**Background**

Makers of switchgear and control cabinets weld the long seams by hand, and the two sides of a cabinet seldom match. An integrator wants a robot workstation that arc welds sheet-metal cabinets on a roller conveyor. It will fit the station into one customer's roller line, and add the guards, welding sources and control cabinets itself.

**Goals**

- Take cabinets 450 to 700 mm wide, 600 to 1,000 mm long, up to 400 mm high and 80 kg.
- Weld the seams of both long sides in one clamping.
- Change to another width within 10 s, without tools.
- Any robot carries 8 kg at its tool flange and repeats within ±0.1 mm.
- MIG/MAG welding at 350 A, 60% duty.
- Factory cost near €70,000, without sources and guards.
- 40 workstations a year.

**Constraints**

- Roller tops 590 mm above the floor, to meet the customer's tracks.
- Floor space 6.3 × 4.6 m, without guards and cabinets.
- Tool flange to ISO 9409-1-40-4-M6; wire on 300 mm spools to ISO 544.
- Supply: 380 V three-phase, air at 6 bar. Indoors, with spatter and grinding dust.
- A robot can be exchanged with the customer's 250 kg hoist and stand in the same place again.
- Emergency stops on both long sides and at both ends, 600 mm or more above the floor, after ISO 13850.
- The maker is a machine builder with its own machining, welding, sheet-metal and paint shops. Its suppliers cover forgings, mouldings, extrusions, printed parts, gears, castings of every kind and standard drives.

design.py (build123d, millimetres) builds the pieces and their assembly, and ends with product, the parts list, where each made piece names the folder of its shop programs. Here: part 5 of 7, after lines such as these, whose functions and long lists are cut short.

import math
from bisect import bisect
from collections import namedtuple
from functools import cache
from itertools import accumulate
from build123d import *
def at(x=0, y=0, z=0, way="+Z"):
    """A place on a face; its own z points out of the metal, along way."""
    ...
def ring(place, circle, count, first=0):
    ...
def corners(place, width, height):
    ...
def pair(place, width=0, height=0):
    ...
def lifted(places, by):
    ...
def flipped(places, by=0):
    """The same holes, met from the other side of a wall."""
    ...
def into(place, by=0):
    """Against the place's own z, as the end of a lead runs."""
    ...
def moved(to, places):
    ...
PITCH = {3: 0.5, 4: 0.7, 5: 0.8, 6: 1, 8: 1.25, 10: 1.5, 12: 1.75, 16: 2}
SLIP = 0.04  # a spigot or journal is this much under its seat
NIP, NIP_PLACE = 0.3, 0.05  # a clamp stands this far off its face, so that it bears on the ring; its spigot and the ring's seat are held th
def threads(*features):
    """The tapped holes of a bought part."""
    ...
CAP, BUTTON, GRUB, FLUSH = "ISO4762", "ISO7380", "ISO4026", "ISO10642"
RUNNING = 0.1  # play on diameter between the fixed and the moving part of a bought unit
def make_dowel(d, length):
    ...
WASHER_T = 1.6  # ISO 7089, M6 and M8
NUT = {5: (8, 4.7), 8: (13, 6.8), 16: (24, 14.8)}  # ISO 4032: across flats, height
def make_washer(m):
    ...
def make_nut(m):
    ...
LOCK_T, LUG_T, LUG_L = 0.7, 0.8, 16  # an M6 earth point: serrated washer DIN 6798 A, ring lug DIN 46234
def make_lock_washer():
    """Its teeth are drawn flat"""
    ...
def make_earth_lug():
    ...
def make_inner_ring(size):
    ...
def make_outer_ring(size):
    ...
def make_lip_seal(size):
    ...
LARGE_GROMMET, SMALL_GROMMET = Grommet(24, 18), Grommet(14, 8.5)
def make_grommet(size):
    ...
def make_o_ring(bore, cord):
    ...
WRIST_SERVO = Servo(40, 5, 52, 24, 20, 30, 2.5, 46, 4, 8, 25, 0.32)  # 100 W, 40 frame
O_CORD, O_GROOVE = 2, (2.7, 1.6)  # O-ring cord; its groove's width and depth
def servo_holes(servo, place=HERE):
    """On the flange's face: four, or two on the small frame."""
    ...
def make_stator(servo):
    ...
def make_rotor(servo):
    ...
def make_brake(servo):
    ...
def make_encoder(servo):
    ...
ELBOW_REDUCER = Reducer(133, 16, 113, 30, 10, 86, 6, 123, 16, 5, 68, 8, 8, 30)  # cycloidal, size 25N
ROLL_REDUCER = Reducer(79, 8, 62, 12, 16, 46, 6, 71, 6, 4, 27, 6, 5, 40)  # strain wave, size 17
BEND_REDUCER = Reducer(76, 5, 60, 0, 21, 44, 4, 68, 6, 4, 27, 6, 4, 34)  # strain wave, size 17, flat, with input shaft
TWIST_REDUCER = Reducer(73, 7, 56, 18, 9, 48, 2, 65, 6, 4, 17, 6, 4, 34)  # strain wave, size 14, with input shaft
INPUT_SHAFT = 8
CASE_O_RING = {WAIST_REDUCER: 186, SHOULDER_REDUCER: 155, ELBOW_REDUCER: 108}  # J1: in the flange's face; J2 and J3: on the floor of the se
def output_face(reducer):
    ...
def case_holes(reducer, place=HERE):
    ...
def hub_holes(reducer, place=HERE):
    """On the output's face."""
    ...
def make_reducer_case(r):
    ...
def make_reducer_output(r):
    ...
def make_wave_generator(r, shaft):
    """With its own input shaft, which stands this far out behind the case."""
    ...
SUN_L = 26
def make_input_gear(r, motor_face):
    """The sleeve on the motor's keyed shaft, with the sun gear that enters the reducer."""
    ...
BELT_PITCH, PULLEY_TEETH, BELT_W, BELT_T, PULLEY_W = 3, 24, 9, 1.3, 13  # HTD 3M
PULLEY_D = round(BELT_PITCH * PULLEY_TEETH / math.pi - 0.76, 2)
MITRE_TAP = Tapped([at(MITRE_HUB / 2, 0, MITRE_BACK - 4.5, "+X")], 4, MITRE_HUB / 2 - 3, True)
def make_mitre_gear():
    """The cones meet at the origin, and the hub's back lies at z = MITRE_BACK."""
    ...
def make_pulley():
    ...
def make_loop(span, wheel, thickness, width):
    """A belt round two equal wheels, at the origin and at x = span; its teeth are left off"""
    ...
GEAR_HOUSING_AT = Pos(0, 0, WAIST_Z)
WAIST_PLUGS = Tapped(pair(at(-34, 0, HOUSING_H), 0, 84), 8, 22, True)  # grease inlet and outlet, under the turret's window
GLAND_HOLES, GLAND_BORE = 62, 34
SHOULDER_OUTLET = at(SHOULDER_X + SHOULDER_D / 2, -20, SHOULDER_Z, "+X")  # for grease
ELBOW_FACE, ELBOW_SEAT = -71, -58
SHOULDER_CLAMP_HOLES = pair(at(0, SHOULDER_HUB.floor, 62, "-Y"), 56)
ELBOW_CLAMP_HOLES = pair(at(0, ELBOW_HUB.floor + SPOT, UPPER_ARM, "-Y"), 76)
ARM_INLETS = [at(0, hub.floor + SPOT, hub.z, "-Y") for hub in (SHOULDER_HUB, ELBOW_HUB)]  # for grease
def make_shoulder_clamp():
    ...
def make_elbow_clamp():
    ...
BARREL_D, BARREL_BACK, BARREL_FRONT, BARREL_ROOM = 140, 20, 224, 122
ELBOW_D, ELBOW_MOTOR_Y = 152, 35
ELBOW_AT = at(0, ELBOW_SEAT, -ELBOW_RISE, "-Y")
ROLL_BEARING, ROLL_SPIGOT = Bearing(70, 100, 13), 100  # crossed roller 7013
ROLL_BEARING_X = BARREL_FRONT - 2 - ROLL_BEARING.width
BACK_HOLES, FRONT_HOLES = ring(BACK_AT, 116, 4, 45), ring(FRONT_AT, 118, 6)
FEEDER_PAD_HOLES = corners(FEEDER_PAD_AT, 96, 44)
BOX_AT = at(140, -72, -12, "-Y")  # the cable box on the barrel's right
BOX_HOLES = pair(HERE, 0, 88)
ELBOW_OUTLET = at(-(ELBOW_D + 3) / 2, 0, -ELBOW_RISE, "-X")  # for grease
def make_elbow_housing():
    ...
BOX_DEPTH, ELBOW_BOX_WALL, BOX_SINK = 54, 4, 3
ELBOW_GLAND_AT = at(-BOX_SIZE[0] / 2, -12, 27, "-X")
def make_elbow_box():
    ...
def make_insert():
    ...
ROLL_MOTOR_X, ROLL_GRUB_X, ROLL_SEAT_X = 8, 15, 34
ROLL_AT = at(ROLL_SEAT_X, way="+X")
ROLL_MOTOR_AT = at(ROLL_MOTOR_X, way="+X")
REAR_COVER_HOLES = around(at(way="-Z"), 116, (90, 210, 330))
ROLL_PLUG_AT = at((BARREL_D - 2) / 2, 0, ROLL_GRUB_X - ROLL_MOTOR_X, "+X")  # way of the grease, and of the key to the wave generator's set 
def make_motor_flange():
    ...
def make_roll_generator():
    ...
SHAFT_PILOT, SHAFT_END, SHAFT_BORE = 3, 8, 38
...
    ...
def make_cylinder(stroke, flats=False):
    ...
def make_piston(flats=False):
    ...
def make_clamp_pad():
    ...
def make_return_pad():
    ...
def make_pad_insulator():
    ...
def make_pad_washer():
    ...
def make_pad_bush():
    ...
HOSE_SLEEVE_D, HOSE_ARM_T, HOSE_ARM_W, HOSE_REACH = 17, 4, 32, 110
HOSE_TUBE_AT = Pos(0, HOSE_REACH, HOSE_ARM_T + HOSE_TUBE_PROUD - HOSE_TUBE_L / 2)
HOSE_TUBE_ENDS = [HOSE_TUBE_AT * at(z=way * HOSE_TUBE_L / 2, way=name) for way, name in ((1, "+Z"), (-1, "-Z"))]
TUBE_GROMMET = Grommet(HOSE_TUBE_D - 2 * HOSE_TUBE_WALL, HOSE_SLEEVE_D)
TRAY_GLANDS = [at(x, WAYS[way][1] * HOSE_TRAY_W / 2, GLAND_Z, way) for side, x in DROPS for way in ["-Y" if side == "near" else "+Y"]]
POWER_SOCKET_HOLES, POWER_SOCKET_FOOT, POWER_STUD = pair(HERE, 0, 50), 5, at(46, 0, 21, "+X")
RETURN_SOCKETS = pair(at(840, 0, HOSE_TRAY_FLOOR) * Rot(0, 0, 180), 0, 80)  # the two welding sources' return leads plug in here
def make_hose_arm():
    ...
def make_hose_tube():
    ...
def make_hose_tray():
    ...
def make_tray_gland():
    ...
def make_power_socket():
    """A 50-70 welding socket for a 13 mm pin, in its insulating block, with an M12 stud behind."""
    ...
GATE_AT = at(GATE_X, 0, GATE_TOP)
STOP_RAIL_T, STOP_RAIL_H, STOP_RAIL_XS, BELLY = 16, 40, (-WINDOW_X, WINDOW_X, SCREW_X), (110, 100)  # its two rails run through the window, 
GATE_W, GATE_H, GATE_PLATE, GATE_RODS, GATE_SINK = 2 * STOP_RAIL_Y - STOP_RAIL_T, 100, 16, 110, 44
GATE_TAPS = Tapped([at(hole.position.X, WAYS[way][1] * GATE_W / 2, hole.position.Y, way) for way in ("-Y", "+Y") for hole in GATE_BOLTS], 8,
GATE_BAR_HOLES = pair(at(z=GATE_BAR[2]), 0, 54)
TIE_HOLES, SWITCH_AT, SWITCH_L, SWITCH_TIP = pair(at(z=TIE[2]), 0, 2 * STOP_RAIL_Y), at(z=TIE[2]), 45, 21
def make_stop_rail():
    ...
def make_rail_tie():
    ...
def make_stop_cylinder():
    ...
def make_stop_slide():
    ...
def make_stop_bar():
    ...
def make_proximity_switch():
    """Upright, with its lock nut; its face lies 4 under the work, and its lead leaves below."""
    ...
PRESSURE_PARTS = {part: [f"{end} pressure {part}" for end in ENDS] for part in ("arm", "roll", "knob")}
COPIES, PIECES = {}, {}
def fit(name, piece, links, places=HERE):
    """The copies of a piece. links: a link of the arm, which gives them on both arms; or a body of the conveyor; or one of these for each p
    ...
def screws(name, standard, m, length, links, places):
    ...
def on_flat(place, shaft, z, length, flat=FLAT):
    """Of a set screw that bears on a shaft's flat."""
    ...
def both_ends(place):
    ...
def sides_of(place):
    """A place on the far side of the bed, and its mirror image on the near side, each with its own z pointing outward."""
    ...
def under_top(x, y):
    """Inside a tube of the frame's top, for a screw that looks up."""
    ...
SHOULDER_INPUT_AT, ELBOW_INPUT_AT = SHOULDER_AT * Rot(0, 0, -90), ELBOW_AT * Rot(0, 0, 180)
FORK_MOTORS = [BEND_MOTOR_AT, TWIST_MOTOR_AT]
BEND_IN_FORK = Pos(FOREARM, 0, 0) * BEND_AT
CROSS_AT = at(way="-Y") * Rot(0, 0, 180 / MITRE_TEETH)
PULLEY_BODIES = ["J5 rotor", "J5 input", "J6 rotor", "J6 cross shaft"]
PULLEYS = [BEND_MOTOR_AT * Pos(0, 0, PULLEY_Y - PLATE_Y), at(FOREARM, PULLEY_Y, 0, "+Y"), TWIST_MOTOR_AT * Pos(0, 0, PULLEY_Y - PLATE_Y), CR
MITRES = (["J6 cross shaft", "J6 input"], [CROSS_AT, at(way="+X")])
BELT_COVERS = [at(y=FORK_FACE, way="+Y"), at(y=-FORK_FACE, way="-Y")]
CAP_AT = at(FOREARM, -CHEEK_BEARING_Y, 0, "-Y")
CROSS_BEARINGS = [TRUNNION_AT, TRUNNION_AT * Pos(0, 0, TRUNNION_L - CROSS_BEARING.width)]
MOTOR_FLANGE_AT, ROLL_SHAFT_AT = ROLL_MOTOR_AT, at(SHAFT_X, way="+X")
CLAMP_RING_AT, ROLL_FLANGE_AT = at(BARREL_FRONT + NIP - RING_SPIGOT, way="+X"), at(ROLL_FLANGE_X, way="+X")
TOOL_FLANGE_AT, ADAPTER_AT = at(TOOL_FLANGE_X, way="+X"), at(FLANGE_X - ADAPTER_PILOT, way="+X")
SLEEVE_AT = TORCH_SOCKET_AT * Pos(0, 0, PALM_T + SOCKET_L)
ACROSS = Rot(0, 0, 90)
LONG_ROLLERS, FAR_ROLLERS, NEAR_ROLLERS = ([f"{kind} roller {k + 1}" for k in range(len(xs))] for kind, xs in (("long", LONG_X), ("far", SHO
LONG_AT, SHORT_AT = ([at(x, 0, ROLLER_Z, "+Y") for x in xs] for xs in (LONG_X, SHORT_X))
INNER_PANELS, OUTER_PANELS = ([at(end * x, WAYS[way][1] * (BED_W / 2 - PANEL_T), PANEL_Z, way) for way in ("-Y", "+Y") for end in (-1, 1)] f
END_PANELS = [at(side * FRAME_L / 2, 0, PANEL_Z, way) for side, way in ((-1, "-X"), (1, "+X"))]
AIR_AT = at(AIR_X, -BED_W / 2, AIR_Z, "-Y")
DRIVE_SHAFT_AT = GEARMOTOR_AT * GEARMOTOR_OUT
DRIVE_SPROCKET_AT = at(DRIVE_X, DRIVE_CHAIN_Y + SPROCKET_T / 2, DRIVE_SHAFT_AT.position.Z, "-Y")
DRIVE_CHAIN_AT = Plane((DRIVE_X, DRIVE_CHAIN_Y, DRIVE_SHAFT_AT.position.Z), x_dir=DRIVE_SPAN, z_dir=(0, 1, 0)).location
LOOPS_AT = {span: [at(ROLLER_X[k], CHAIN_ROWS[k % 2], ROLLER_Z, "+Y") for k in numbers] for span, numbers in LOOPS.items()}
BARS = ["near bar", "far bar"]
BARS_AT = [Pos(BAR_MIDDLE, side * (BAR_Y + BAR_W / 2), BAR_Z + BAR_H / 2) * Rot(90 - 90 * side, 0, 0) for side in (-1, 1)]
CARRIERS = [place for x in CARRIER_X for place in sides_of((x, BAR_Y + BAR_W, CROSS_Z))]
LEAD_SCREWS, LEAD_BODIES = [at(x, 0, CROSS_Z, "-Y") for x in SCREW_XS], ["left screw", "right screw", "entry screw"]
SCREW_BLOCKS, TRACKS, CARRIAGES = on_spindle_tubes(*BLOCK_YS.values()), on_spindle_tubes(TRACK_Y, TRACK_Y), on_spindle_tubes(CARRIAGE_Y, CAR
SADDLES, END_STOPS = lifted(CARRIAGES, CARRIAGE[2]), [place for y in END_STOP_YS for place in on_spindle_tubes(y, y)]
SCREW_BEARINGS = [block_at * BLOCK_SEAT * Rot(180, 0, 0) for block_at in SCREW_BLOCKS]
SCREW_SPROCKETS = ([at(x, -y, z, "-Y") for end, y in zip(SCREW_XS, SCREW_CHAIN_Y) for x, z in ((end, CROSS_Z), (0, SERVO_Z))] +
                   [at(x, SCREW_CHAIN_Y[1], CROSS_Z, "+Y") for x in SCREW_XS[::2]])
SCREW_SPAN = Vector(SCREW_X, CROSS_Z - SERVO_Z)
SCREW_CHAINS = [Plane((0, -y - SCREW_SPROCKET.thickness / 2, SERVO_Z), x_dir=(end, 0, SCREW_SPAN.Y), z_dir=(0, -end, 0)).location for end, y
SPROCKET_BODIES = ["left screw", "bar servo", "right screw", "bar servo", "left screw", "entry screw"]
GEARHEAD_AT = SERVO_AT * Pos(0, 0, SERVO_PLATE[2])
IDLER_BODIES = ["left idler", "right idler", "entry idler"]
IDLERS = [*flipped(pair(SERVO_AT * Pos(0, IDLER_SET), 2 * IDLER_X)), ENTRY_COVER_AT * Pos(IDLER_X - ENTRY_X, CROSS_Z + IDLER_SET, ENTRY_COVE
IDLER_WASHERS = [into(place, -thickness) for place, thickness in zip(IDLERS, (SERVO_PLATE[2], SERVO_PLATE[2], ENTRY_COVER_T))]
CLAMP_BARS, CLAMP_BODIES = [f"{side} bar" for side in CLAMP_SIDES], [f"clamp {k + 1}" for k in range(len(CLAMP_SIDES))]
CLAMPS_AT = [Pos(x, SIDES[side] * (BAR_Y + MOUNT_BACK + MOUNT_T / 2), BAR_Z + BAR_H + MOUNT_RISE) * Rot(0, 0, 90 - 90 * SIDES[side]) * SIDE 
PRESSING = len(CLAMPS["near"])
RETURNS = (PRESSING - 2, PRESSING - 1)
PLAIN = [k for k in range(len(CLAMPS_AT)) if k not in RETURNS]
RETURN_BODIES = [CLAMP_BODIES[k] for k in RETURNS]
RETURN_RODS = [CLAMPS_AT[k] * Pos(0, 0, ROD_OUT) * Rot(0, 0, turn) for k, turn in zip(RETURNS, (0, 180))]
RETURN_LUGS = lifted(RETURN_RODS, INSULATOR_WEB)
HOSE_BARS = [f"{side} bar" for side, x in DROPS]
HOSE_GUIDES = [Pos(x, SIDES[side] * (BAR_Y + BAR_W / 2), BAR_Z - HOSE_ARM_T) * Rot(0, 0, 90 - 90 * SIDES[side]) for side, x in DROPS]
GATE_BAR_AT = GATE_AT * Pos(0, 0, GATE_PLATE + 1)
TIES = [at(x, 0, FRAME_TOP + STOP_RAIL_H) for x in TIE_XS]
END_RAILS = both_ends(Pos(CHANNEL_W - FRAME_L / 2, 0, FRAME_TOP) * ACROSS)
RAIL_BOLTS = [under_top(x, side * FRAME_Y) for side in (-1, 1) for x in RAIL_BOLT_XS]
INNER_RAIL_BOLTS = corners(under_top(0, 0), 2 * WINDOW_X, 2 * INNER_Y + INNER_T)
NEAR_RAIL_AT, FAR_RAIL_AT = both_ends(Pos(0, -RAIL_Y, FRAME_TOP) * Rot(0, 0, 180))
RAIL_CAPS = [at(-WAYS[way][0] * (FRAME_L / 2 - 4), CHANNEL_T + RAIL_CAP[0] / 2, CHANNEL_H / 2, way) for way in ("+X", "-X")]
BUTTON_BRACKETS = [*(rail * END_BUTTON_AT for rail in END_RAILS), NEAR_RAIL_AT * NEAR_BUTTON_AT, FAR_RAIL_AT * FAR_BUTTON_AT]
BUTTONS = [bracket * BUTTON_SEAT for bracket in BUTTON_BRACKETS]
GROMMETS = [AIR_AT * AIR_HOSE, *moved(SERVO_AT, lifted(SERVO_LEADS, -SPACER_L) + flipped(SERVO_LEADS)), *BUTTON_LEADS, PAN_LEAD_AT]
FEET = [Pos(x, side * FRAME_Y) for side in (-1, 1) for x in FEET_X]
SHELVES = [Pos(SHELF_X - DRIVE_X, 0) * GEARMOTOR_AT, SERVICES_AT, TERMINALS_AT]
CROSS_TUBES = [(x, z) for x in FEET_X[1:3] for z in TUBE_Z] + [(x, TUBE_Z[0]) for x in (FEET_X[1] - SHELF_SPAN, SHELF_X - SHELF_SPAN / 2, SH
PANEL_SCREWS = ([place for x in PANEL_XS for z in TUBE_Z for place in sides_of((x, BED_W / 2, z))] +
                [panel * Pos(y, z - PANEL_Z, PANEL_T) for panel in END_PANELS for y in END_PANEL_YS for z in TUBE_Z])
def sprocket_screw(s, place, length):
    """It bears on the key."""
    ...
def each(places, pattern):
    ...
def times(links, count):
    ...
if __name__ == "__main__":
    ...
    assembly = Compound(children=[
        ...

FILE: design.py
        *screws("Grease plug", GRUB, 8, 8, ["turret"] * 3 + ["upper arm"] * 2 + ["elbow"], lifted([*moved(GEAR_HOUSING_AT, WAIST_PLUGS.places), SHOULDER_OUTLET, *ARM_INLETS, ELBOW_OUTLET], -1)),  # Grease plug
        *fit("Shoulder clamp", make_shoulder_clamp(), "upper arm"),  # Shoulder clamp
        *fit("Elbow clamp", make_elbow_clamp(), "upper arm"),  # Elbow clamp
        *screws("Conduit clamp screw", CAP, 4, 10, "upper arm", lifted(SHOULDER_CLAMP_HOLES + ELBOW_CLAMP_HOLES, 4)),  # Conduit clamp screw
        # elbow and J4
        *fit("Elbow housing", make_elbow_housing(), "elbow"),  # Elbow housing
        *fit("J3 reducer case", make_reducer_case(ELBOW_REDUCER), "elbow", ELBOW_AT),  # J3 reducer case
        *fit("J3 case O-ring", make_o_ring(CASE_O_RING[ELBOW_REDUCER], O_CORD), "elbow", ELBOW_AT * Pos(0, 0, -ELBOW_REDUCER.inner - O_GROOVE[1] / 2)),  # J3 case O-ring
        *screws("J3 case screw", CAP, 5, 25, "elbow", lifted(case_holes(ELBOW_REDUCER, ELBOW_AT), ELBOW_REDUCER.flange)),  # J3 case screw
        *fit("J3 input gear", make_input_gear(ELBOW_REDUCER, ELBOW_MOTOR_Y - ELBOW_SEAT), "J3 rotor", ELBOW_INPUT_AT),  # J3 input gear
        *screws("J3 gear screw", CAP, 6, 45, "J3 rotor", ELBOW_AT * Pos(0, 0, SUN_L - ELBOW_REDUCER.inner - 1)),  # J3 gear screw
        *fit("Elbow box", make_elbow_box(), "elbow", BOX_AT),  # Elbow box
        *fit("Insert", make_insert(), "elbow", pair(BOX_AT * ELBOW_GLAND_AT, GLAND_HOLES)),  # Insert
        *screws("Elbow box screw", CAP, 5, 60, "elbow", moved(BOX_AT, lifted(BOX_HOLES, BOX_DEPTH - BOX_SINK))),  # Elbow box screw
        *fit("Motor flange", make_motor_flange(), "elbow", MOTOR_FLANGE_AT),  # Motor flange
        *screws("Motor flange screw", CAP, 6, 22, "elbow", lifted(BACK_HOLES, BARREL_BACK - ROLL_MOTOR_X)),  # Motor flange screw
        *screws("J4 plug", GRUB, 6, 6, "elbow", MOTOR_FLANGE_AT * ROLL_PLUG_AT * Pos(0, 0, -0.5)),  # J4 plug
        *fit("Rear cover", make_rear_cover(), "elbow"),  # Rear cover
        *screws("Rear cover screw", CAP, 4, 16, "elbow", moved(ROLL_MOTOR_AT, lifted(REAR_COVER_HOLES, 6))),  # Rear cover screw
        *fit("Wrist motor", make_stator(WRIST_SERVO), ["elbow", "forearm", "forearm"], [ROLL_MOTOR_AT, *FORK_MOTORS]),  # Wrist motor
        *fit("Wrist brake", make_brake(WRIST_SERVO), ["elbow", "forearm", "forearm"], [ROLL_MOTOR_AT, *FORK_MOTORS]),  # Wrist brake
        *fit("Wrist encoder", make_encoder(WRIST_SERVO), ["elbow", "forearm", "forearm"], [ROLL_MOTOR_AT, *FORK_MOTORS]),  # Wrist encoder
        *fit("Wrist rotor", make_rotor(WRIST_SERVO), ["J4 rotor", "J5 rotor", "J6 rotor"], [ROLL_MOTOR_AT, *FORK_MOTORS]),  # Wrist rotor
        *screws("J4 motor screw", CAP, 4, 12, "elbow", flipped(servo_holes(WRIST_SERVO, ROLL_MOTOR_AT), -WRIST_SERVO.flange)),  # J4 motor screw
        *fit("J4 reducer case", make_reducer_case(ROLL_REDUCER), "elbow", ROLL_AT),  # J4 reducer case
        *screws("J4 case screw", CAP, 4, 16, "elbow", lifted(case_holes(ROLL_REDUCER, ROLL_AT), ROLL_REDUCER.flange)),  # J4 case screw
        *fit("J4 wave generator", make_roll_generator(), "J4 rotor", ROLL_AT),  # J4 wave generator
        *screws("J4 set screw", GRUB, 4, 6, "J4 rotor", on_flat(ROLL_AT, INPUT_SHAFT, ROLL_GRUB_X - ROLL_SEAT_X, 6)),  # J4 set screw
        *fit("J4 reducer output", make_reducer_output(ROLL_REDUCER), "forearm", ROLL_AT),  # J4 reducer output
        *fit("Roll shaft", make_roll_shaft(), "forearm", ROLL_SHAFT_AT),  # Roll shaft
        *screws("J4 output screw", CAP, 5, 16, "forearm", lifted(hub_holes(ROLL_REDUCER, ROLL_AT), SHAFT_END)),  # J4 output screw
        *fit("Roll shim", make_roll_shim(), "forearm", at(ROLL_BEARING_X - SHIM_T, way="+X")),  # Roll shim
        *fit("Roll bearing inner ring", make_inner_ring(ROLL_BEARING), "forearm", at(ROLL_BEARING_X, way="+X")),  # Roll bearing inner ring
        *fit("Roll bearing outer ring", make_outer_ring(ROLL_BEARING), "elbow", at(ROLL_BEARING_X, way="+X")),  # Roll bearing outer ring
        *fit("Clamp ring", make_clamp_ring(), "elbow", CLAMP_RING_AT),  # Clamp ring
        *screws("Clamp ring screw", CAP, 5, 12, "elbow", moved(CLAMP_RING_AT, lifted(CLAMP_RING_HOLES, -5))),  # Clamp ring screw
        *fit("J4 lip seal", make_lip_seal(ROLL_SEAL), "elbow", at(BARREL_FRONT + NIP + RING_T, way="-X")),  # J4 lip seal
        *fit("Roll flange", make_roll_flange(), "forearm", ROLL_FLANGE_AT),  # Roll flange
        *screws("Roll flange screw", CAP, 5, 35, "forearm", ring(ROLL_FLANGE_AT * Pos(0, 0, ROLL_FLANGE_L - ROLL_FLANGE_SINK), 54, 6)),  # Roll flange screw
        # forearm, J5 and J6
        *fit("Forearm", make_forearm(), "forearm"),  # Forearm
        *screws("Forearm screw", CAP, 5, 25, "forearm", ROOT_HOLES),  # Forearm screw
        *fit("Motor plate", make_motor_plate(), "forearm", FORK_MOTORS),  # Motor plate
        *screws("Fork motor screw", CAP, 4, 10, "forearm", each(FORK_MOTORS, flipped(servo_holes(WRIST_SERVO), -WRIST_SERVO.flange))),  # Fork motor screw
        *screws("Motor plate screw", CAP, 4, 10, "forearm", each(FORK_MOTORS, corners(at(z=MOTOR_PLATE[2]), *MOTOR_PLATE_HOLES))),  # Motor plate screw
        *fit("Pulley", make_pulley(), PULLEY_BODIES, PULLEYS),  # Pulley
        *screws("Pulley set screw", GRUB, 4, 6, PULLEY_BODIES, [on_flat(place, INPUT_SHAFT, PULLEY_W / 2, 6) for place in PULLEYS]),  # Pulley set screw
        *fit("J5 belt", make_loop(BEND_SPAN, PULLEY_D, BELT_T, BELT_W), "forearm", PULLEYS[0] * Pos(0, 0, PULLEY_W / 2)),  # J5 belt
        *fit("J6 belt", make_loop(TWIST_SPAN, PULLEY_D, BELT_T, BELT_W), "forearm", PULLEYS[2] * Pos(0, 0, PULLEY_W / 2)),  # J6 belt
        *fit("Belt cover", make_belt_cover(), "forearm", BELT_COVERS),  # Belt cover
        *screws("Belt cover screw", CAP, 4, 14, "forearm", each(BELT_COVERS, BELT_COVER_SCREWS)),  # Belt cover screw

        *fit("J5 reducer case", make_reducer_case(BEND_REDUCER), "forearm", BEND_IN_FORK),  # J5 reducer case
        *screws("J5 case screw", CAP, 4, 12, "forearm", flipped(case_holes(BEND_REDUCER, BEND_IN_FORK))),  # J5 case screw
        *fit("J5 wave generator", make_wave_generator(BEND_REDUCER, PULLEY_W + 0.5), "J5 input", BEND_IN_FORK),  # J5 wave generator
        *fit("Bearing cap", make_bearing_cap(), "forearm", CAP_AT),  # Bearing cap
        *screws("Bearing cap screw", CAP, 4, 12, "forearm", moved(CAP_AT, BEARING_CAP_CUTS[0].places)),  # Bearing cap screw
        *fit("Cheek bearing outer ring", make_outer_ring(CHEEK_BEARING), "forearm", CAP_AT),  # Cheek bearing outer ring
        *fit("Cheek bearing inner ring", make_inner_ring(CHEEK_BEARING), "wrist", at(y=-CHEEK_BEARING_Y, way="-Y")),  # Cheek bearing inner ring
        *fit("Wrist housing", make_wrist_housing(), "wrist"),  # Wrist housing
        *fit("J5 reducer output", make_reducer_output(BEND_REDUCER), "wrist", BEND_AT),  # J5 reducer output
        *fit("J5 bolt ring", make_bolt_ring(), "wrist", BEND_AT * Pos(0, 0, output_face(BEND_REDUCER) + BEND_WALL)),  # J5 bolt ring
        *screws("J5 output screw", CAP, 4, 16, "wrist", lifted(hub_holes(BEND_REDUCER, BEND_AT), BEND_WALL + BOLT_RING_T)),  # J5 output screw
        *fit("Trunnion", make_trunnion(), "wrist", TRUNNION_AT),  # Trunnion
        *screws("Trunnion screw", CAP, 4, 12, "wrist", lifted(TRUNNION_HOLES, TRUNNION_FLANGE[1])),  # Trunnion screw
        *fit("Cross bearing outer ring", make_outer_ring(CROSS_BEARING), "wrist", CROSS_BEARINGS),  # Cross bearing outer ring
        *fit("Cross bearing inner ring", make_inner_ring(CROSS_BEARING), "J6 cross shaft", CROSS_BEARINGS),  # Cross bearing inner ring
        *fit("Cross shaft", make_cross_shaft(), "J6 cross shaft", CROSS_AT * Pos(0, 0, CROSS_Y)),  # Cross shaft
        *fit("Mitre gear", make_mitre_gear(), *MITRES),  # Mitre gear
        *screws("Mitre set screw", GRUB, 4, 6, MITRES[0], [on_flat(place, INPUT_SHAFT, MITRE_TAP.places[0].position.Z, 6) for place in MITRES[1]]),  # Mitre set screw
        *fit("J6 reducer case", make_reducer_case(TWIST_REDUCER), "wrist", TWIST_AT),  # J6 reducer case
        *screws("J6 case screw", CAP, 4, 14, "wrist", lifted(case_holes(TWIST_REDUCER, TWIST_AT), TWIST_REDUCER.flange)),  # J6 case screw
        *fit("J6 wave generator", make_wave_generator(TWIST_REDUCER, 13), "J6 input", TWIST_AT),  # J6 wave generator
        *fit("J6 reducer output", make_reducer_output(TWIST_REDUCER), "flange", TWIST_AT),  # J6 reducer output
        *fit("Tool flange", make_tool_flange(), "flange", TOOL_FLANGE_AT),  # Tool flange
        *screws("J6 output screw", CAP, 4, 10, "flange", lifted(hub_holes(TWIST_REDUCER, TWIST_AT), TOOL_WEB)),  # J6 output screw
        # torch
        *fit("Tool dowel", make_dowel(6, 16), "flange", TOOL_FLANGE_AT * TOOL_FLANGE_CUTS[2].places[0] * Pos(0, 0, -9)),  # Tool dowel
        *fit("Torch adapter", make_torch_adapter(), "flange", ADAPTER_AT),  # Torch adapter
        *fit("Adapter washer", make_washer(6), "flange", moved(ADAPTER_AT, lifted(ADAPTER_HOLES, -ADAPTER_SINK))),  # Adapter washer
        *screws("Adapter screw", CAP, 6, 20, "flange", moved(ADAPTER_AT, lifted(ADAPTER_HOLES, WASHER_T - ADAPTER_SINK))),  # Adapter screw
        *fit("Torch arm", make_torch_arm(), "flange", TORCH_ARM_AT),  # Torch arm
        *screws("Torch arm screw", CAP, 8, 30, "flange", moved(TORCH_ARM_AT, TORCH_ARM_CUTS[0].places)),  # Torch arm screw
        *fit("Collision sensor", make_collision_sensor(), "flange"),  # Collision sensor
        *screws("Sensor screw", CAP, 6, 22, "flange", lifted(SENSOR_HOLES, 10)),  # Sensor screw
        *fit("Neck nut", make_neck_nut(), "flange"),  # Neck nut
        *fit("Torch neck", make_torch_neck(), "flange"),  # Torch neck
        *fit("Gas diffuser", make_diffuser(), "flange"),  # Gas diffuser
        *fit("Nozzle", make_nozzle(), "flange"),  # Nozzle
        # wire feeder
        *fit("Feeder bracket", make_feeder_bracket(), "elbow", BRACKET_AT),  # Feeder bracket
        *screws("Feeder bracket screw", CAP, 6, 16, "elbow", lifted(FEEDER_PAD_HOLES, BRACKET_SIZE[2] - 6.5)),  # Feeder bracket screw
        *fit("Insulating plate", make_insulating_plate(), "elbow"),  # Insulating plate
        *fit("Insulating plate washer", make_washer(6), "elbow", lifted(TRAY_HOLES, -TRAY_SINK)),  # Insulating plate washer
        *screws("Insulating plate screw", BUTTON, 6, 16, "elbow", lifted(TRAY_HOLES, WASHER_T - TRAY_SINK)),  # Insulating plate screw
        *fit("Feeder frame", make_feeder_frame(), "elbow"),  # Feeder frame
        *fit("Feeder motor", make_feeder_motor(), "elbow"),  # Feeder motor
        *fit("Feed gear", make_feed_gear(), "feed gear", FEED_GEAR_AT),  # Feed gear
        *fit("Rear feed roll", make_feed_roll(), "rear feed roll", FEED_ROLLS[0]),  # Rear feed roll
        *fit("Front feed roll", make_feed_roll(), "front feed roll", FEED_ROLLS[1]),  # Front feed roll
        *fit("Rear pressure arm", make_pressure_arm(ENDS["rear"]), "rear pressure arm", PRESSURE_ARMS["rear"]),  # Rear pressure arm
        *fit("Front pressure arm", make_pressure_arm(ENDS["front"]), "front pressure arm", PRESSURE_ARMS["front"]),  # Front pressure arm
        *fit("Pressure roll", make_pressure_roll(), PRESSURE_PARTS["roll"], PRESSURE_ROLLS),  # Pressure roll
        *fit("Pressure knob", make_feed_knob(), PRESSURE_PARTS["knob"], FEED_KNOBS),  # Pressure knob
        *fit("Wrap clamp", make_wrap_clamp(), "elbow", WRAP_CLAMP_AT),  # Wrap clamp
        *screws("Wrap clamp screw", CAP, 5, 45, "elbow", moved(WRAP_CLAMP_AT, lifted(WRAP_HOLES, WRAP_SEAT))),  # Wrap clamp screw
        *fit("Wire inlet", make_wire_inlet(), "elbow", WIRE_INLET_AT),  # Wire inlet
        *fit("Torch lug", make_crimp_lug(TORCH_LUG_RISE), "elbow", TORCH_LUG_AT),  # Torch lug
        *fit("Torch socket", make_torch_socket(), "elbow", TORCH_SOCKET_AT * Pos(0, 0, PALM_T)),  # Torch socket
        *fit("Torch sleeve", make_torch_sleeve(), "elbow", SLEEVE_AT),  # Torch sleeve
        *screws("Feeder screw", CAP, 5, 16, "elbow", lifted(FEEDER_HOLES, FEED_FOOT)),  # Feeder screw
        *fit("Gas valve", make_gas_valve(), "elbow", VALVE_AT),  # Gas valve
        *screws("Gas valve screw", CAP, 4, 12, "elbow", lifted(VALVE_HOLES, 3)),  # Gas valve screw
        *fit("Gas nipple", make_gas_nipple(), "elbow", VALVE_AT * VALVE_OUT),  # Gas nipple
        *fit("Hood", make_hood(), "elbow"),  # Hood
        *screws("Hood screw", BUTTON, 4, 10, "elbow", lifted(HOOD_SIDE_HOLES + HOOD_FRONT_HOLES, HOOD_T)),  # Hood screw
        # conveyor frame
        *fit("Lower tube", make_lower_tube(), "ground", both_ends(Pos(0, -FRAME_Y, TUBE_Z[0]))),  # Lower tube
        *fit("Upper tube", make_upper_tube(), "ground", both_ends(Pos(0, -FRAME_Y, TUBE_Z[1]))),  # Upper tube
        *fit("Post", make_post(), "ground", [Pos(x, side * FRAME_Y, PANEL_Z) * Rot(0, 90, 0) for side in (-1, 1) for x in (-END_X, *FEET_X[1:3], END_X)]),  # Post
        *fit("End tube", make_end_tube(), "ground", [place for z in TUBE_Z for place in both_ends(Pos(END_X, 0, z) * ACROSS)]),  # End tube
        *fit("Cross tube", make_cross_tube(), "ground", [Pos(x, 0, z) * ACROSS for x, z in CROSS_TUBES]),  # Cross tube
        *fit("Station tube", make_station_tube(), "ground", [Pos(x, 0, TUBE_Z[1]) * ACROSS for x in (-WINDOW_X, WINDOW_X)]),  # Station tube
        *fit("Spindle tube", make_spindle_tube(), "ground", [Pos(x, 0, TUBE_Z[1]) * ACROSS for x in SCREW_XS]),  # Spindle tube
        *fit("Foot plate", make_foot_plate(), "ground", lifted(FEET, FRAME_LOW - FOOT_PLATE_T)),  # Foot plate
        *fit("Levelling foot", make_levelling_foot(), "ground", FEET),  # Levelling foot
        *fit("Lock nut", make_nut(16), "ground", lifted(FEET, FRAME_LOW - FOOT_PLATE_T - NUT[16][1])),  # Lock nut
        *fit("Near rail", make_near_rail(), "ground", NEAR_RAIL_AT),  # Near rail
        *fit("Far rail", make_far_rail(), "ground", FAR_RAIL_AT),  # Far rail
        *fit("Rail cap", make_rail_cap(), "ground", each([NEAR_RAIL_AT, FAR_RAIL_AT], RAIL_CAPS)),  # Rail cap
        *fit("End rail", make_end_rail(), "ground", END_RAILS),  # End rail
        *fit("Inner rail", make_inner_rail(), "ground", both_ends(at(0, -INNER_Y, FRAME_TOP + INNER_H / 2, "-Y"))),  # Inner rail
        *fit("Rail washer", make_washer(8), "ground", RAIL_BOLTS),  # Rail washer
        *screws("Rail screw", CAP, 8, 20, "ground", lifted(RAIL_BOLTS, WASHER_T)),  # Rail screw
        *fit("Rail nut", make_nut(8), "ground", flipped(RAIL_BOLTS, -TUBE_WALL - CHANNEL_T)),  # Rail nut
        *fit("Inner rail washer", make_washer(6), "ground", INNER_RAIL_BOLTS),  # Inner rail washer
        *screws("Inner rail screw", CAP, 6, 16, "ground", lifted(INNER_RAIL_BOLTS, WASHER_T)),  # Inner rail screw
        *fit("Button bracket", make_button_bracket(), "ground", BUTTON_BRACKETS),  # Button bracket
        *screws("Button bracket screw", CAP, 4, 10, "ground", each(BUTTON_BRACKETS, lifted(BUTTON_HOLES, BUTTON_BRACKET_T))),  # Button bracket screw
        *fit("Emergency stop box", make_button_box(), "ground", BUTTONS),  # Emergency stop box
        *fit("Emergency stop button", make_stop_button(), "ground", BUTTONS),  # Emergency stop button
        *screws("Emergency stop screw", CAP, 4, 8, "ground", each(BUTTONS, lifted(BUTTON_HOLES, BUTTON_FOOT))),  # Emergency stop screw
        *fit("Shelf", make_shelf(), "ground", lifted(SHELVES, -PAD_T)),  # Shelf
        *fit("Hose tray", make_hose_tray(), "ground"),  # Hose tray
        *fit("Tray gland", make_tray_gland(), "ground", TRAY_GLANDS),  # Tray gland
        *fit("Outer panel", make_outer_panel(), "ground", OUTER_PANELS),  # Outer panel
        *fit("Air panel", make_air_panel(), "ground", INNER_PANELS[0]),  # Air panel
        *fit("Inner panel", make_inner_panel(), "ground", INNER_PANELS[1:]),  # Inner panel
        *fit("End panel", make_end_panel(), "ground", END_PANELS),  # End panel
        *screws("Panel screw", BUTTON, 4, 8, "ground", PANEL_SCREWS),  # Panel screw
        *fit("Rating plate", make_rating_plate(), "ground", RATING_AT),  # Rating plate
        *fit("Air unit", make_air_unit(), "ground", AIR_AT),  # Air unit
        *fit("Air regulator", make_regulator(), "ground", AIR_AT),  # Air regulator
        *fit("Air gauge", make_gauge(), "ground", AIR_AT),  # Air gauge
        *screws("Air unit screw", BUTTON, 5, 12, "ground", moved(AIR_AT, lifted(AIR_HOLES, 3))),  # Air unit screw
        *fit("Air unit nut", make_nut(5), "ground", moved(AIR_AT, flipped(AIR_HOLES, -PANEL_T))),  # Air unit nut
        *fit("Cable duct", make_cable_duct(), "ground", Pos(sum(DUCT_X) / 2, -RAIL_Y - CHANNEL_T - DUCT / 2, DUCT_Z)),  # Cable duct
        *fit("Valve terminal", make_valve_terminal(), "ground", SERVICES_AT),  # Valve terminal
        *fit("Terminal box", make_terminal_box(), "ground", TERMINALS_AT),  # Terminal box
        *fit("Shelf washer", make_washer(8), "ground", each(SHELVES, lifted(GEARMOTOR_HOLES, 8))),  # Shelf washer
        *screws("Shelf screw", CAP, 8, 20, "ground", each(SHELVES, lifted(GEARMOTOR_HOLES, 8 + WASHER_T))),  # Shelf screw
        *fit("Earth lock washer", make_lock_washer(), "ground", TERMINALS_AT * SHELF_EARTH),  # Earth lock washer
        *fit("Earth lug", make_earth_lug(), "ground", TERMINALS_AT * SHELF_EARTH * Pos(0, 0, LOCK_T)),  # Earth lug
        *screws("Earth screw", CAP, 6, 10, "ground", TERMINALS_AT * SHELF_EARTH * Pos(0, 0, LOCK_T + LUG_T)),  # Earth screw
        *fit("Welding socket", make_power_socket(), "ground", RETURN_SOCKETS),  # Welding socket
        *screws("Welding socket screw", CAP, 4, 10, "ground", each(RETURN_SOCKETS, lifted(POWER_SOCKET_HOLES, POWER_SOCKET_FOOT))),  # Welding socket screw
        # rollers and their drive
        *fit("Roller axle", make_roller_axle("long"), "ground", LONG_AT),  # Roller axle
        *fit("Roller", make_roller("long"), LONG_ROLLERS, LONG_AT),  # Roller
        *fit("Far roller axle", make_roller_axle("far"), "ground", SHORT_AT),  # Far roller axle
        *fit("Far roller", make_roller("far"), FAR_ROLLERS, SHORT_AT),  # Far roller
        *fit("Near roller axle", make_roller_axle("near"), "ground", SHORT_AT),  # Near roller axle
        *fit("Near roller", make_roller("near"), NEAR_ROLLERS, SHORT_AT),  # Near roller
        *screws("Axle screw", BUTTON, 8, 16, "ground", [place for x in ROLLER_X for place in sides_of((x, RAIL_Y + CHANNEL_T, ROLLER_Z))]),  # Axle screw
        *screws("Inner axle screw", BUTTON, 8, 25, "ground", [place for x in SHORT_X for place in sides_of((x, -INNER_Y, ROLLER_Z))]),  # Inner axle screw
        *fit("Gearmotor", make_gearmotor(), "ground", GEARMOTOR_AT),  # Gearmotor
        *fit("Gearmotor shaft", make_output_shaft(GEARMOTOR_SHAFT, 90, 40), "roller drive", DRIVE_SHAFT_AT),  # Gearmotor shaft
        *fit("Drive sprocket", make_sprocket(DRIVE_SPROCKET), "roller drive", DRIVE_SPROCKET_AT),  # Drive sprocket
        *screws("Drive sprocket screw", GRUB, 6, 6, "roller drive", sprocket_screw(DRIVE_SPROCKET, DRIVE_SPROCKET_AT, 6)),  # Drive sprocket screw
        *fit("Drive chain", make_chain(DRIVE_CENTRES, DRIVE_SPROCKET), "ground", DRIVE_CHAIN_AT),  # Drive chain
        *fit("Short chain", make_chain(ROLLER_PITCH, DRIVE_SPROCKET), "ground", LOOPS_AT[ROLLER_PITCH]),  # Short chain
        *fit("Long chain", make_chain(WIDE_GAP, DRIVE_SPROCKET), "ground", LOOPS_AT[WIDE_GAP]),  # Long chain
        *fit("Chain guard", make_chain_guard(), "ground", GUARDS),  # Chain guard
        *screws("Guard screw", BUTTON, 5, 8, "ground", each(GUARDS, GUARD_HOLES) + COVER_HOLES),  # Guard screw
        *fit("Pillar", make_pillar(), "ground", moved(FAR_RAIL_AT, flipped(FINGER_PILLARS, -CHANNEL_T) + COVER_PILLARS)),  # Pillar
        *fit("Left chain pan", make_chain_pan(HALVES["Left"]), "ground"),  # Left chain pan
        *fit("Right chain pan", make_chain_pan(HALVES["Right"]), "ground"),  # Right chain pan
        *fit("Left finger plate", make_finger_plate(HALVES["Left"]), "ground"),  # Left finger plate
        *fit("Right finger plate", make_finger_plate(HALVES["Right"]), "ground"),  # Right finger plate
        *screws("Finger plate screw", BUTTON, 5, 10, "ground", [hole for end in HALVES.values() for hole in finger_holes(end)]),  # Finger plate screw
        # guide bars and their drive
        *fit("Guide bar", make_guide_bar(), BARS, BARS_AT),  # Guide bar
        *fit("Bar nose", make_bar_nose(), BARS, each(BARS_AT, [Pos(-BAR_L / 2, 0, -BAR_H / 2)])),  # Bar nose
        *fit("Carrier", make_carrier(), BARS * 4, CARRIERS),  # Carrier
        *screws("Carrier screw", CAP, 6, 30, times(BARS * 4, 2), each(CARRIERS, lifted(CARRIER_HOLES, -7))),  # Carrier screw
        *fit("Linear bush", make_flanged_bush(GUIDE_D + SLIP), BARS, CARRIERS[:2]),  # Linear bush
        *fit("Lead nut", make_flanged_bush(LEAD_D + RUNNING), BARS * 3, CARRIERS[2:]),  # Lead nut
        *screws("Bush screw", CAP, 4, 16, times(BARS * 4, 2), each(CARRIERS, pair(at(z=-BUSH_FLANGE, way="-Z"), 0, BUSH_HOLES))),  # Bush screw
        *fit("Guide shaft", make_guide_shaft(), "ground", at(-GUIDE_X, -RAIL_Y, CROSS_Z, "+Y")),  # Guide shaft
        *fit("Profile rail", make_profile_rail(), "ground", TRACKS),  # Profile rail
        *screws("Profile rail screw", CAP, 5, 14, "ground", each(TRACKS, lifted(TRACK_HOLES, TRACK_H - TRACK_SINK))),  # Profile rail screw
        *fit("Carriage", make_carriage(), BARS * 3, CARRIAGES),  # Carriage
        *fit("Saddle", make_saddle(), BARS * 3, SADDLES),  # Saddle
        *screws("Saddle screw", FLUSH, 6, 16, times(BARS * 3, 2), each(SADDLES, SADDLE_SCREWS)),  # Saddle screw
        *screws("Carriage screw", CAP, 5, 10, times(BARS * 3, 4), each(SADDLES, SADDLE_HOLES)),  # Carriage screw
        *fit("End stop", make_end_stop(), "ground", END_STOPS),  # End stop
        *screws("End stop screw", CAP, 6, 16, "ground", each(END_STOPS, lifted(BLOCK_HOLES, TUBE_WALL))),  # End stop screw
        *screws("Guide shaft screw", BUTTON, 8, 16, "ground", sides_of((-GUIDE_X, RAIL_Y + CHANNEL_T, CROSS_Z))),  # Guide shaft screw
        *fit("Middle lead screw", make_lead_screw("near", "far"), LEAD_BODIES[0], LEAD_SCREWS[0]),  # Middle lead screw
        *fit("Lead screw", make_lead_screw("near"), LEAD_BODIES[1], LEAD_SCREWS[1]),  # Lead screw
        *fit("Entry lead screw", make_lead_screw("far"), LEAD_BODIES[2], LEAD_SCREWS[2]),  # Entry lead screw
        *fit("Screw block", make_screw_block(), "ground", SCREW_BLOCKS),  # Screw block
        *screws("Screw block bolt", CAP, 6, 16, "ground", each(SCREW_BLOCKS, lifted(BLOCK_HOLES, TUBE_WALL))),  # Screw block bolt
        *fit("Screw bearing outer ring", make_outer_ring(SCREW_BEARING), "ground", SCREW_BEARINGS),  # Screw bearing outer ring
        *fit("Screw bearing inner ring", make_inner_ring(SCREW_BEARING), times(LEAD_BODIES, 2), SCREW_BEARINGS),  # Screw bearing inner ring
        *fit("Flange bearing", make_flange_bearing(), "ground", moved(FAR_RAIL_AT, FLANGE_BEARINGS)),  # Flange bearing
        *fit("Flange bearing inner ring", make_inner_ring(SCREW_BEARING), LEAD_BODIES[::2], each(moved(FAR_RAIL_AT, FLANGE_BEARINGS), [FLANGE_BEARING_SEAT])),  # Flange bearing inner ring
        *screws("Flange bearing screw", BUTTON, 5, 12, "ground", each(moved(FAR_RAIL_AT, FLANGE_BEARINGS), lifted(FLANGE_BEARING_HOLES, FLANGE_BEARING_T))),  # Flange bearing screw
        *fit("Key", make_key(), LEAD_BODIES[:2] + LEAD_BODIES[::2], each(LEAD_SCREWS[:2], [LEAD_KEY_AT["near"]]) + each(LEAD_SCREWS[::2], [LEAD_KEY_AT["far"]])),  # Key
        *fit("Screw sprocket", make_sprocket(SCREW_SPROCKET), SPROCKET_BODIES, SCREW_SPROCKETS),  # Screw sprocket
        *screws("Sprocket set screw", GRUB, 5, 5, SPROCKET_BODIES, [sprocket_screw(SCREW_SPROCKET, place, 5) for place in SCREW_SPROCKETS]),  # Sprocket set screw
        *fit("Screw chain", make_screw_chain(SCREW_SPAN.length, SCREW_SPAN.get_angle(Vector(1, 0))), "ground", SCREW_CHAINS),  # Screw chain
        *fit("Entry chain", make_screw_chain(ENTRY_SPAN, 0), "ground", into(SCREW_SPROCKETS[-1], SCREW_SPROCKET.thickness / 2)),  # Entry chain
        *fit("Entry cover", make_entry_cover(), "ground", ENTRY_COVER_AT),  # Entry cover
        *screws("Entry cover screw", BUTTON, 5, 12, "ground", moved(ENTRY_COVER_AT, flipped(ENTRY_COVER_HOLES))),  # Entry cover screw
        *fit("Idler axle", make_idler_axle(), "ground", IDLERS),  # Idler axle
        *fit("Idler", make_idler(), IDLER_BODIES, IDLERS),  # Idler
        *fit("Idler washer", make_washer(6), "ground", IDLER_WASHERS),  # Idler washer
        *screws("Idler screw", CAP, 6, 20, "ground", lifted(IDLER_WASHERS, WASHER_T)),  # Idler screw
        *fit("Spacer", make_spacer(), "ground", moved(SERVO_AT, lifted(SPACER_HOLES, -SPACER_L))),  # Spacer
        *fit("Servo plate", make_servo_plate(), "ground", SERVO_AT),  # Servo plate
        *screws("Servo plate screw", CAP, 5, 65, "ground", moved(GEARHEAD_AT, SPACER_HOLES)),  # Servo plate screw
        *fit("Gearhead", make_gearhead(), "ground", GEARHEAD_AT),  # Gearhead

        *fit("Bar servo", make_bar_servo(), "ground", GEARHEAD_AT),  # Bar servo
        *fit("Gearhead shaft", make_output_shaft(GEARHEAD_SHAFT, 40, 43), "bar servo", GEARHEAD_AT * at(z=-3, way="-Z")),  # Gearhead shaft
        *screws("Gearhead screw", BUTTON, 5, 16, "ground", moved(SERVO_AT, flipped(GEARHEAD_HOLES))),  # Gearhead screw
        *fit("Small grommet", make_grommet(SMALL_GROMMET), "ground", GROMMETS),  # Small grommet
        *fit("Drive cover", make_drive_cover(), "ground"),  # Drive cover
        # clamps and stop
        *fit("Cylinder mount", make_cylinder_mount(), CLAMP_BARS, CLAMPS_AT),  # Cylinder mount
        *screws("Mount screw", CAP, 6, 30, times(CLAMP_BARS, 2), each(CLAMPS_AT, MOUNT_BOLTS)),  # Mount screw
        *fit("Clamp cylinder", make_cylinder(STROKES["near"]), BARS[0], CLAMPS_AT[:RETURNS[0]]),  # Clamp cylinder
        *fit("Return cylinder", make_cylinder(STROKES["near"], flats=True), BARS[0], CLAMPS_AT[RETURNS[0]:PRESSING]),  # Return cylinder
        *fit("Datum cylinder", make_cylinder(STROKES["far"]), CLAMP_BARS[PRESSING:], CLAMPS_AT[PRESSING:]),  # Datum cylinder
        *screws("Cylinder screw", CAP, 5, 20, times(CLAMP_BARS, 4), each(CLAMPS_AT, corners(at(z=MOUNT_T - 6), CYLINDER_HOLES, CYLINDER_HOLES))),  # Cylinder screw
        *fit("Clamp piston", make_piston(), CLAMP_BODIES[:RETURNS[0]], CLAMPS_AT[:RETURNS[0]]),  # Clamp piston
        *fit("Return piston", make_piston(flats=True), RETURN_BODIES, CLAMPS_AT[RETURNS[0]:PRESSING]),  # Return piston
        *fit("Datum piston", make_piston(), CLAMP_BODIES[PRESSING:], CLAMPS_AT[PRESSING:]),  # Datum piston
        *fit("Clamp pad", make_clamp_pad(), [CLAMP_BODIES[k] for k in PLAIN], lifted([CLAMPS_AT[k] for k in PLAIN], ROD_OUT)),  # Clamp pad
        *fit("Pad insulator", make_pad_insulator(), RETURN_BODIES, lifted(RETURN_RODS, -INSULATOR_KEY)),  # Pad insulator
        *fit("Return lug", make_crimp_lug(PALM_T), RETURN_BODIES, RETURN_LUGS),  # Return lug
        *fit("Return pad", make_return_pad(), RETURN_BODIES, lifted(RETURN_LUGS, PALM_T)),  # Return pad
        *fit("Pad bush", make_pad_bush(), RETURN_BODIES, lifted(RETURN_RODS, PAD_BUSH_TOP - PAD_BUSH_L)),  # Pad bush
        *fit("Pad washer", make_pad_washer(), RETURN_BODIES, lifted(RETURN_RODS, PAD_BUSH_TOP)),  # Pad washer
        *screws("Pad screw", BUTTON, 8, 25, CLAMP_BODIES, lifted(CLAMPS_AT, ROD_OUT + PAD_L - PAD_SINK)),  # Pad screw
        *fit("Hose arm", make_hose_arm(), HOSE_BARS, each(HOSE_GUIDES, [Pos(0, HOSE_REACH / 2)])),  # Hose arm
        *fit("Hose tube", make_hose_tube(), HOSE_BARS, each(HOSE_GUIDES, [HOSE_TUBE_AT])),  # Hose tube
        *fit("Tube grommet", make_grommet(TUBE_GROMMET), times(HOSE_BARS, 2), each(HOSE_GUIDES, HOSE_TUBE_ENDS)),  # Tube grommet
        *screws("Hose arm screw", BUTTON, 5, 12, times(HOSE_BARS, 2), each(HOSE_GUIDES, flipped(HOSE_GUIDE_HOLES))),  # Hose arm screw
        *fit("Stop rail", make_stop_rail(), "ground", [at(0, side * STOP_RAIL_Y + STOP_RAIL_T / 2, FRAME_TOP, "-Y") for side in (-1, 1)]),  # Stop rail
        *screws("Stop rail screw", CAP, 6, 16, "ground", [under_top(x, side * STOP_RAIL_Y) for x in STOP_RAIL_XS for side in (-1, 1)]),  # Stop rail screw
        *fit("Rail tie", make_rail_tie(), "ground", TIES),  # Rail tie
        *screws("Rail tie screw", CAP, 6, 40, "ground", each(TIES, lifted(TIE_HOLES, -10))),  # Rail tie screw
        *fit("Proximity switch", make_proximity_switch(), "ground", each(TIES, [SWITCH_AT])),  # Proximity switch
        *fit("Stop cylinder", make_stop_cylinder(), "ground", GATE_AT),  # Stop cylinder
        *screws("Stop cylinder screw", CAP, 8, 30, "ground", moved(GATE_AT, lifted(GATE_TAPS.places, STOP_RAIL_T))),  # Stop cylinder screw
        *fit("Stop slide", make_stop_slide(), "stop", GATE_AT),  # Stop slide
        *fit("Stop bar", make_stop_bar(), "stop", GATE_BAR_AT),  # Stop bar
        *screws("Stop bar screw", CAP, 10, 70, "stop", moved(GATE_BAR_AT, lifted(GATE_BAR_HOLES, -GATE_SINK))),  # Stop bar screw
    ])

# ================================================================ the product

CREAM, GREY, BLACK, SKY, NAVY, PALE = "#e6dfc0 paint", "#55595e paint", "#202124 paint", "#0b6fe8 paint", "#0d4bb8 paint", "#d2d4d8 paint"
S235, DC01, C45, CASE_STEEL, IRON = "mild steel S235", "steel DC01", "steel C45", "case-hardening steel 16MnCr5", "cast iron"
AL, A356, LAMINATE, COPPER = "aluminium 6061-T6", "aluminium A356", "phenolic laminate", "copper"
MADE = [
    (S235, SKY, "Floor beam, Plinth side, Plinth end, Plinth rib, Plinth deck, Column foot, Column, Gusset, Column head"),
    (S235, NAVY, "Lower tube, Upper tube, Post, End tube, Cross tube, Station tube, Spindle tube, Foot plate, Near rail, Far rail, End rail, Inner rail, Shelf"),
    (DC01, PALE, "Outer panel, Air panel, Inner panel, End panel"),
    (DC01, "#c3c8ce paint", "Drive cover"),
    (DC01, "#5b9be8 paint", "Chain guard"),
    (DC01, "#8b8d8c paint", "Hood"),
    (DC01, CREAM, "Cable cover"),
    (IRON, GREY, "Base"),
    (IRON, CREAM, "Turret"),
    (A356, CREAM, "Upper arm, Elbow housing, Forearm, Wrist housing, Belt cover"),
    (AL, CREAM, "Motor flange, Feeder bracket"),
    (C45, CREAM, "Roll flange"),
    (AL, "aluminium", "Gear housing, Cable tube, Roll shaft, Bearing cap, Screw block, Spacer"),
    (AL, BLACK, "Clamp ring, Torch arm, Cylinder mount"),
    (S235, "#3d4044 paint", "Connector plate"),
    (S235, BLACK, "Spool bracket, Servo plate, Carrier"),
    (S235, "zinc steel", "Motor plate"),
    (S235, "blackened steel", "Stop rail, Rail tie, Saddle, End stop"),
    (S235, "steel", "Guide bar, Bar nose"),
    (C45, "blackened steel", "Stop block, Trunnion, Cross shaft, J5 bolt ring, Tool flange, Stop bar"),
    (C45, "zinc steel", "Clamp pad"),
    (CASE_STEEL, "steel", "J1 pinion"),
    ("PA12", CREAM, "Rear cover, Elbow box"),
    ("PA12", BLACK, "Shoulder clamp, Elbow clamp"),
    (LAMINATE, "#d9b78c plastic", "Insulating plate"),
    (LAMINATE, "black plastic", "Torch adapter"),
    (COPPER, "copper", "Return pad"),
    ("brass C260", "brass", "Rating plate"),
    ("FR4", "green plastic", "Battery board"),
    (S235, NAVY, "Rail cap, Hose tray, Entry cover, Button bracket"),
    (S235, BLACK, "Hose arm, Hose tube"),
    (DC01, BLACK, "Left finger plate, Right finger plate, Left chain pan, Right chain pan"),
    (LAMINATE, "#d9b78c plastic", "Pad insulator, Pad bush"),
    (AL, "aluminium", "Guide post"),
]


def bought(title, material, *parts):
    """parts: (name, finish, grams, its tapped holes ...)."""
    for name, finish, grams, *taps in parts:
        PIECES[name] = {"bought": title, "material": material, "finish": finish, "grams": grams, **({"threads": threads(*taps)} if taps else {})}


def stud(name, m, top, bottom, fine=0):
    PIECES[name].setdefault("threads", []).append({"male": True, "d": m, "pitch": fine or PITCH[m], "from": (0, 0, top), "to": (0, 0, bottom)})
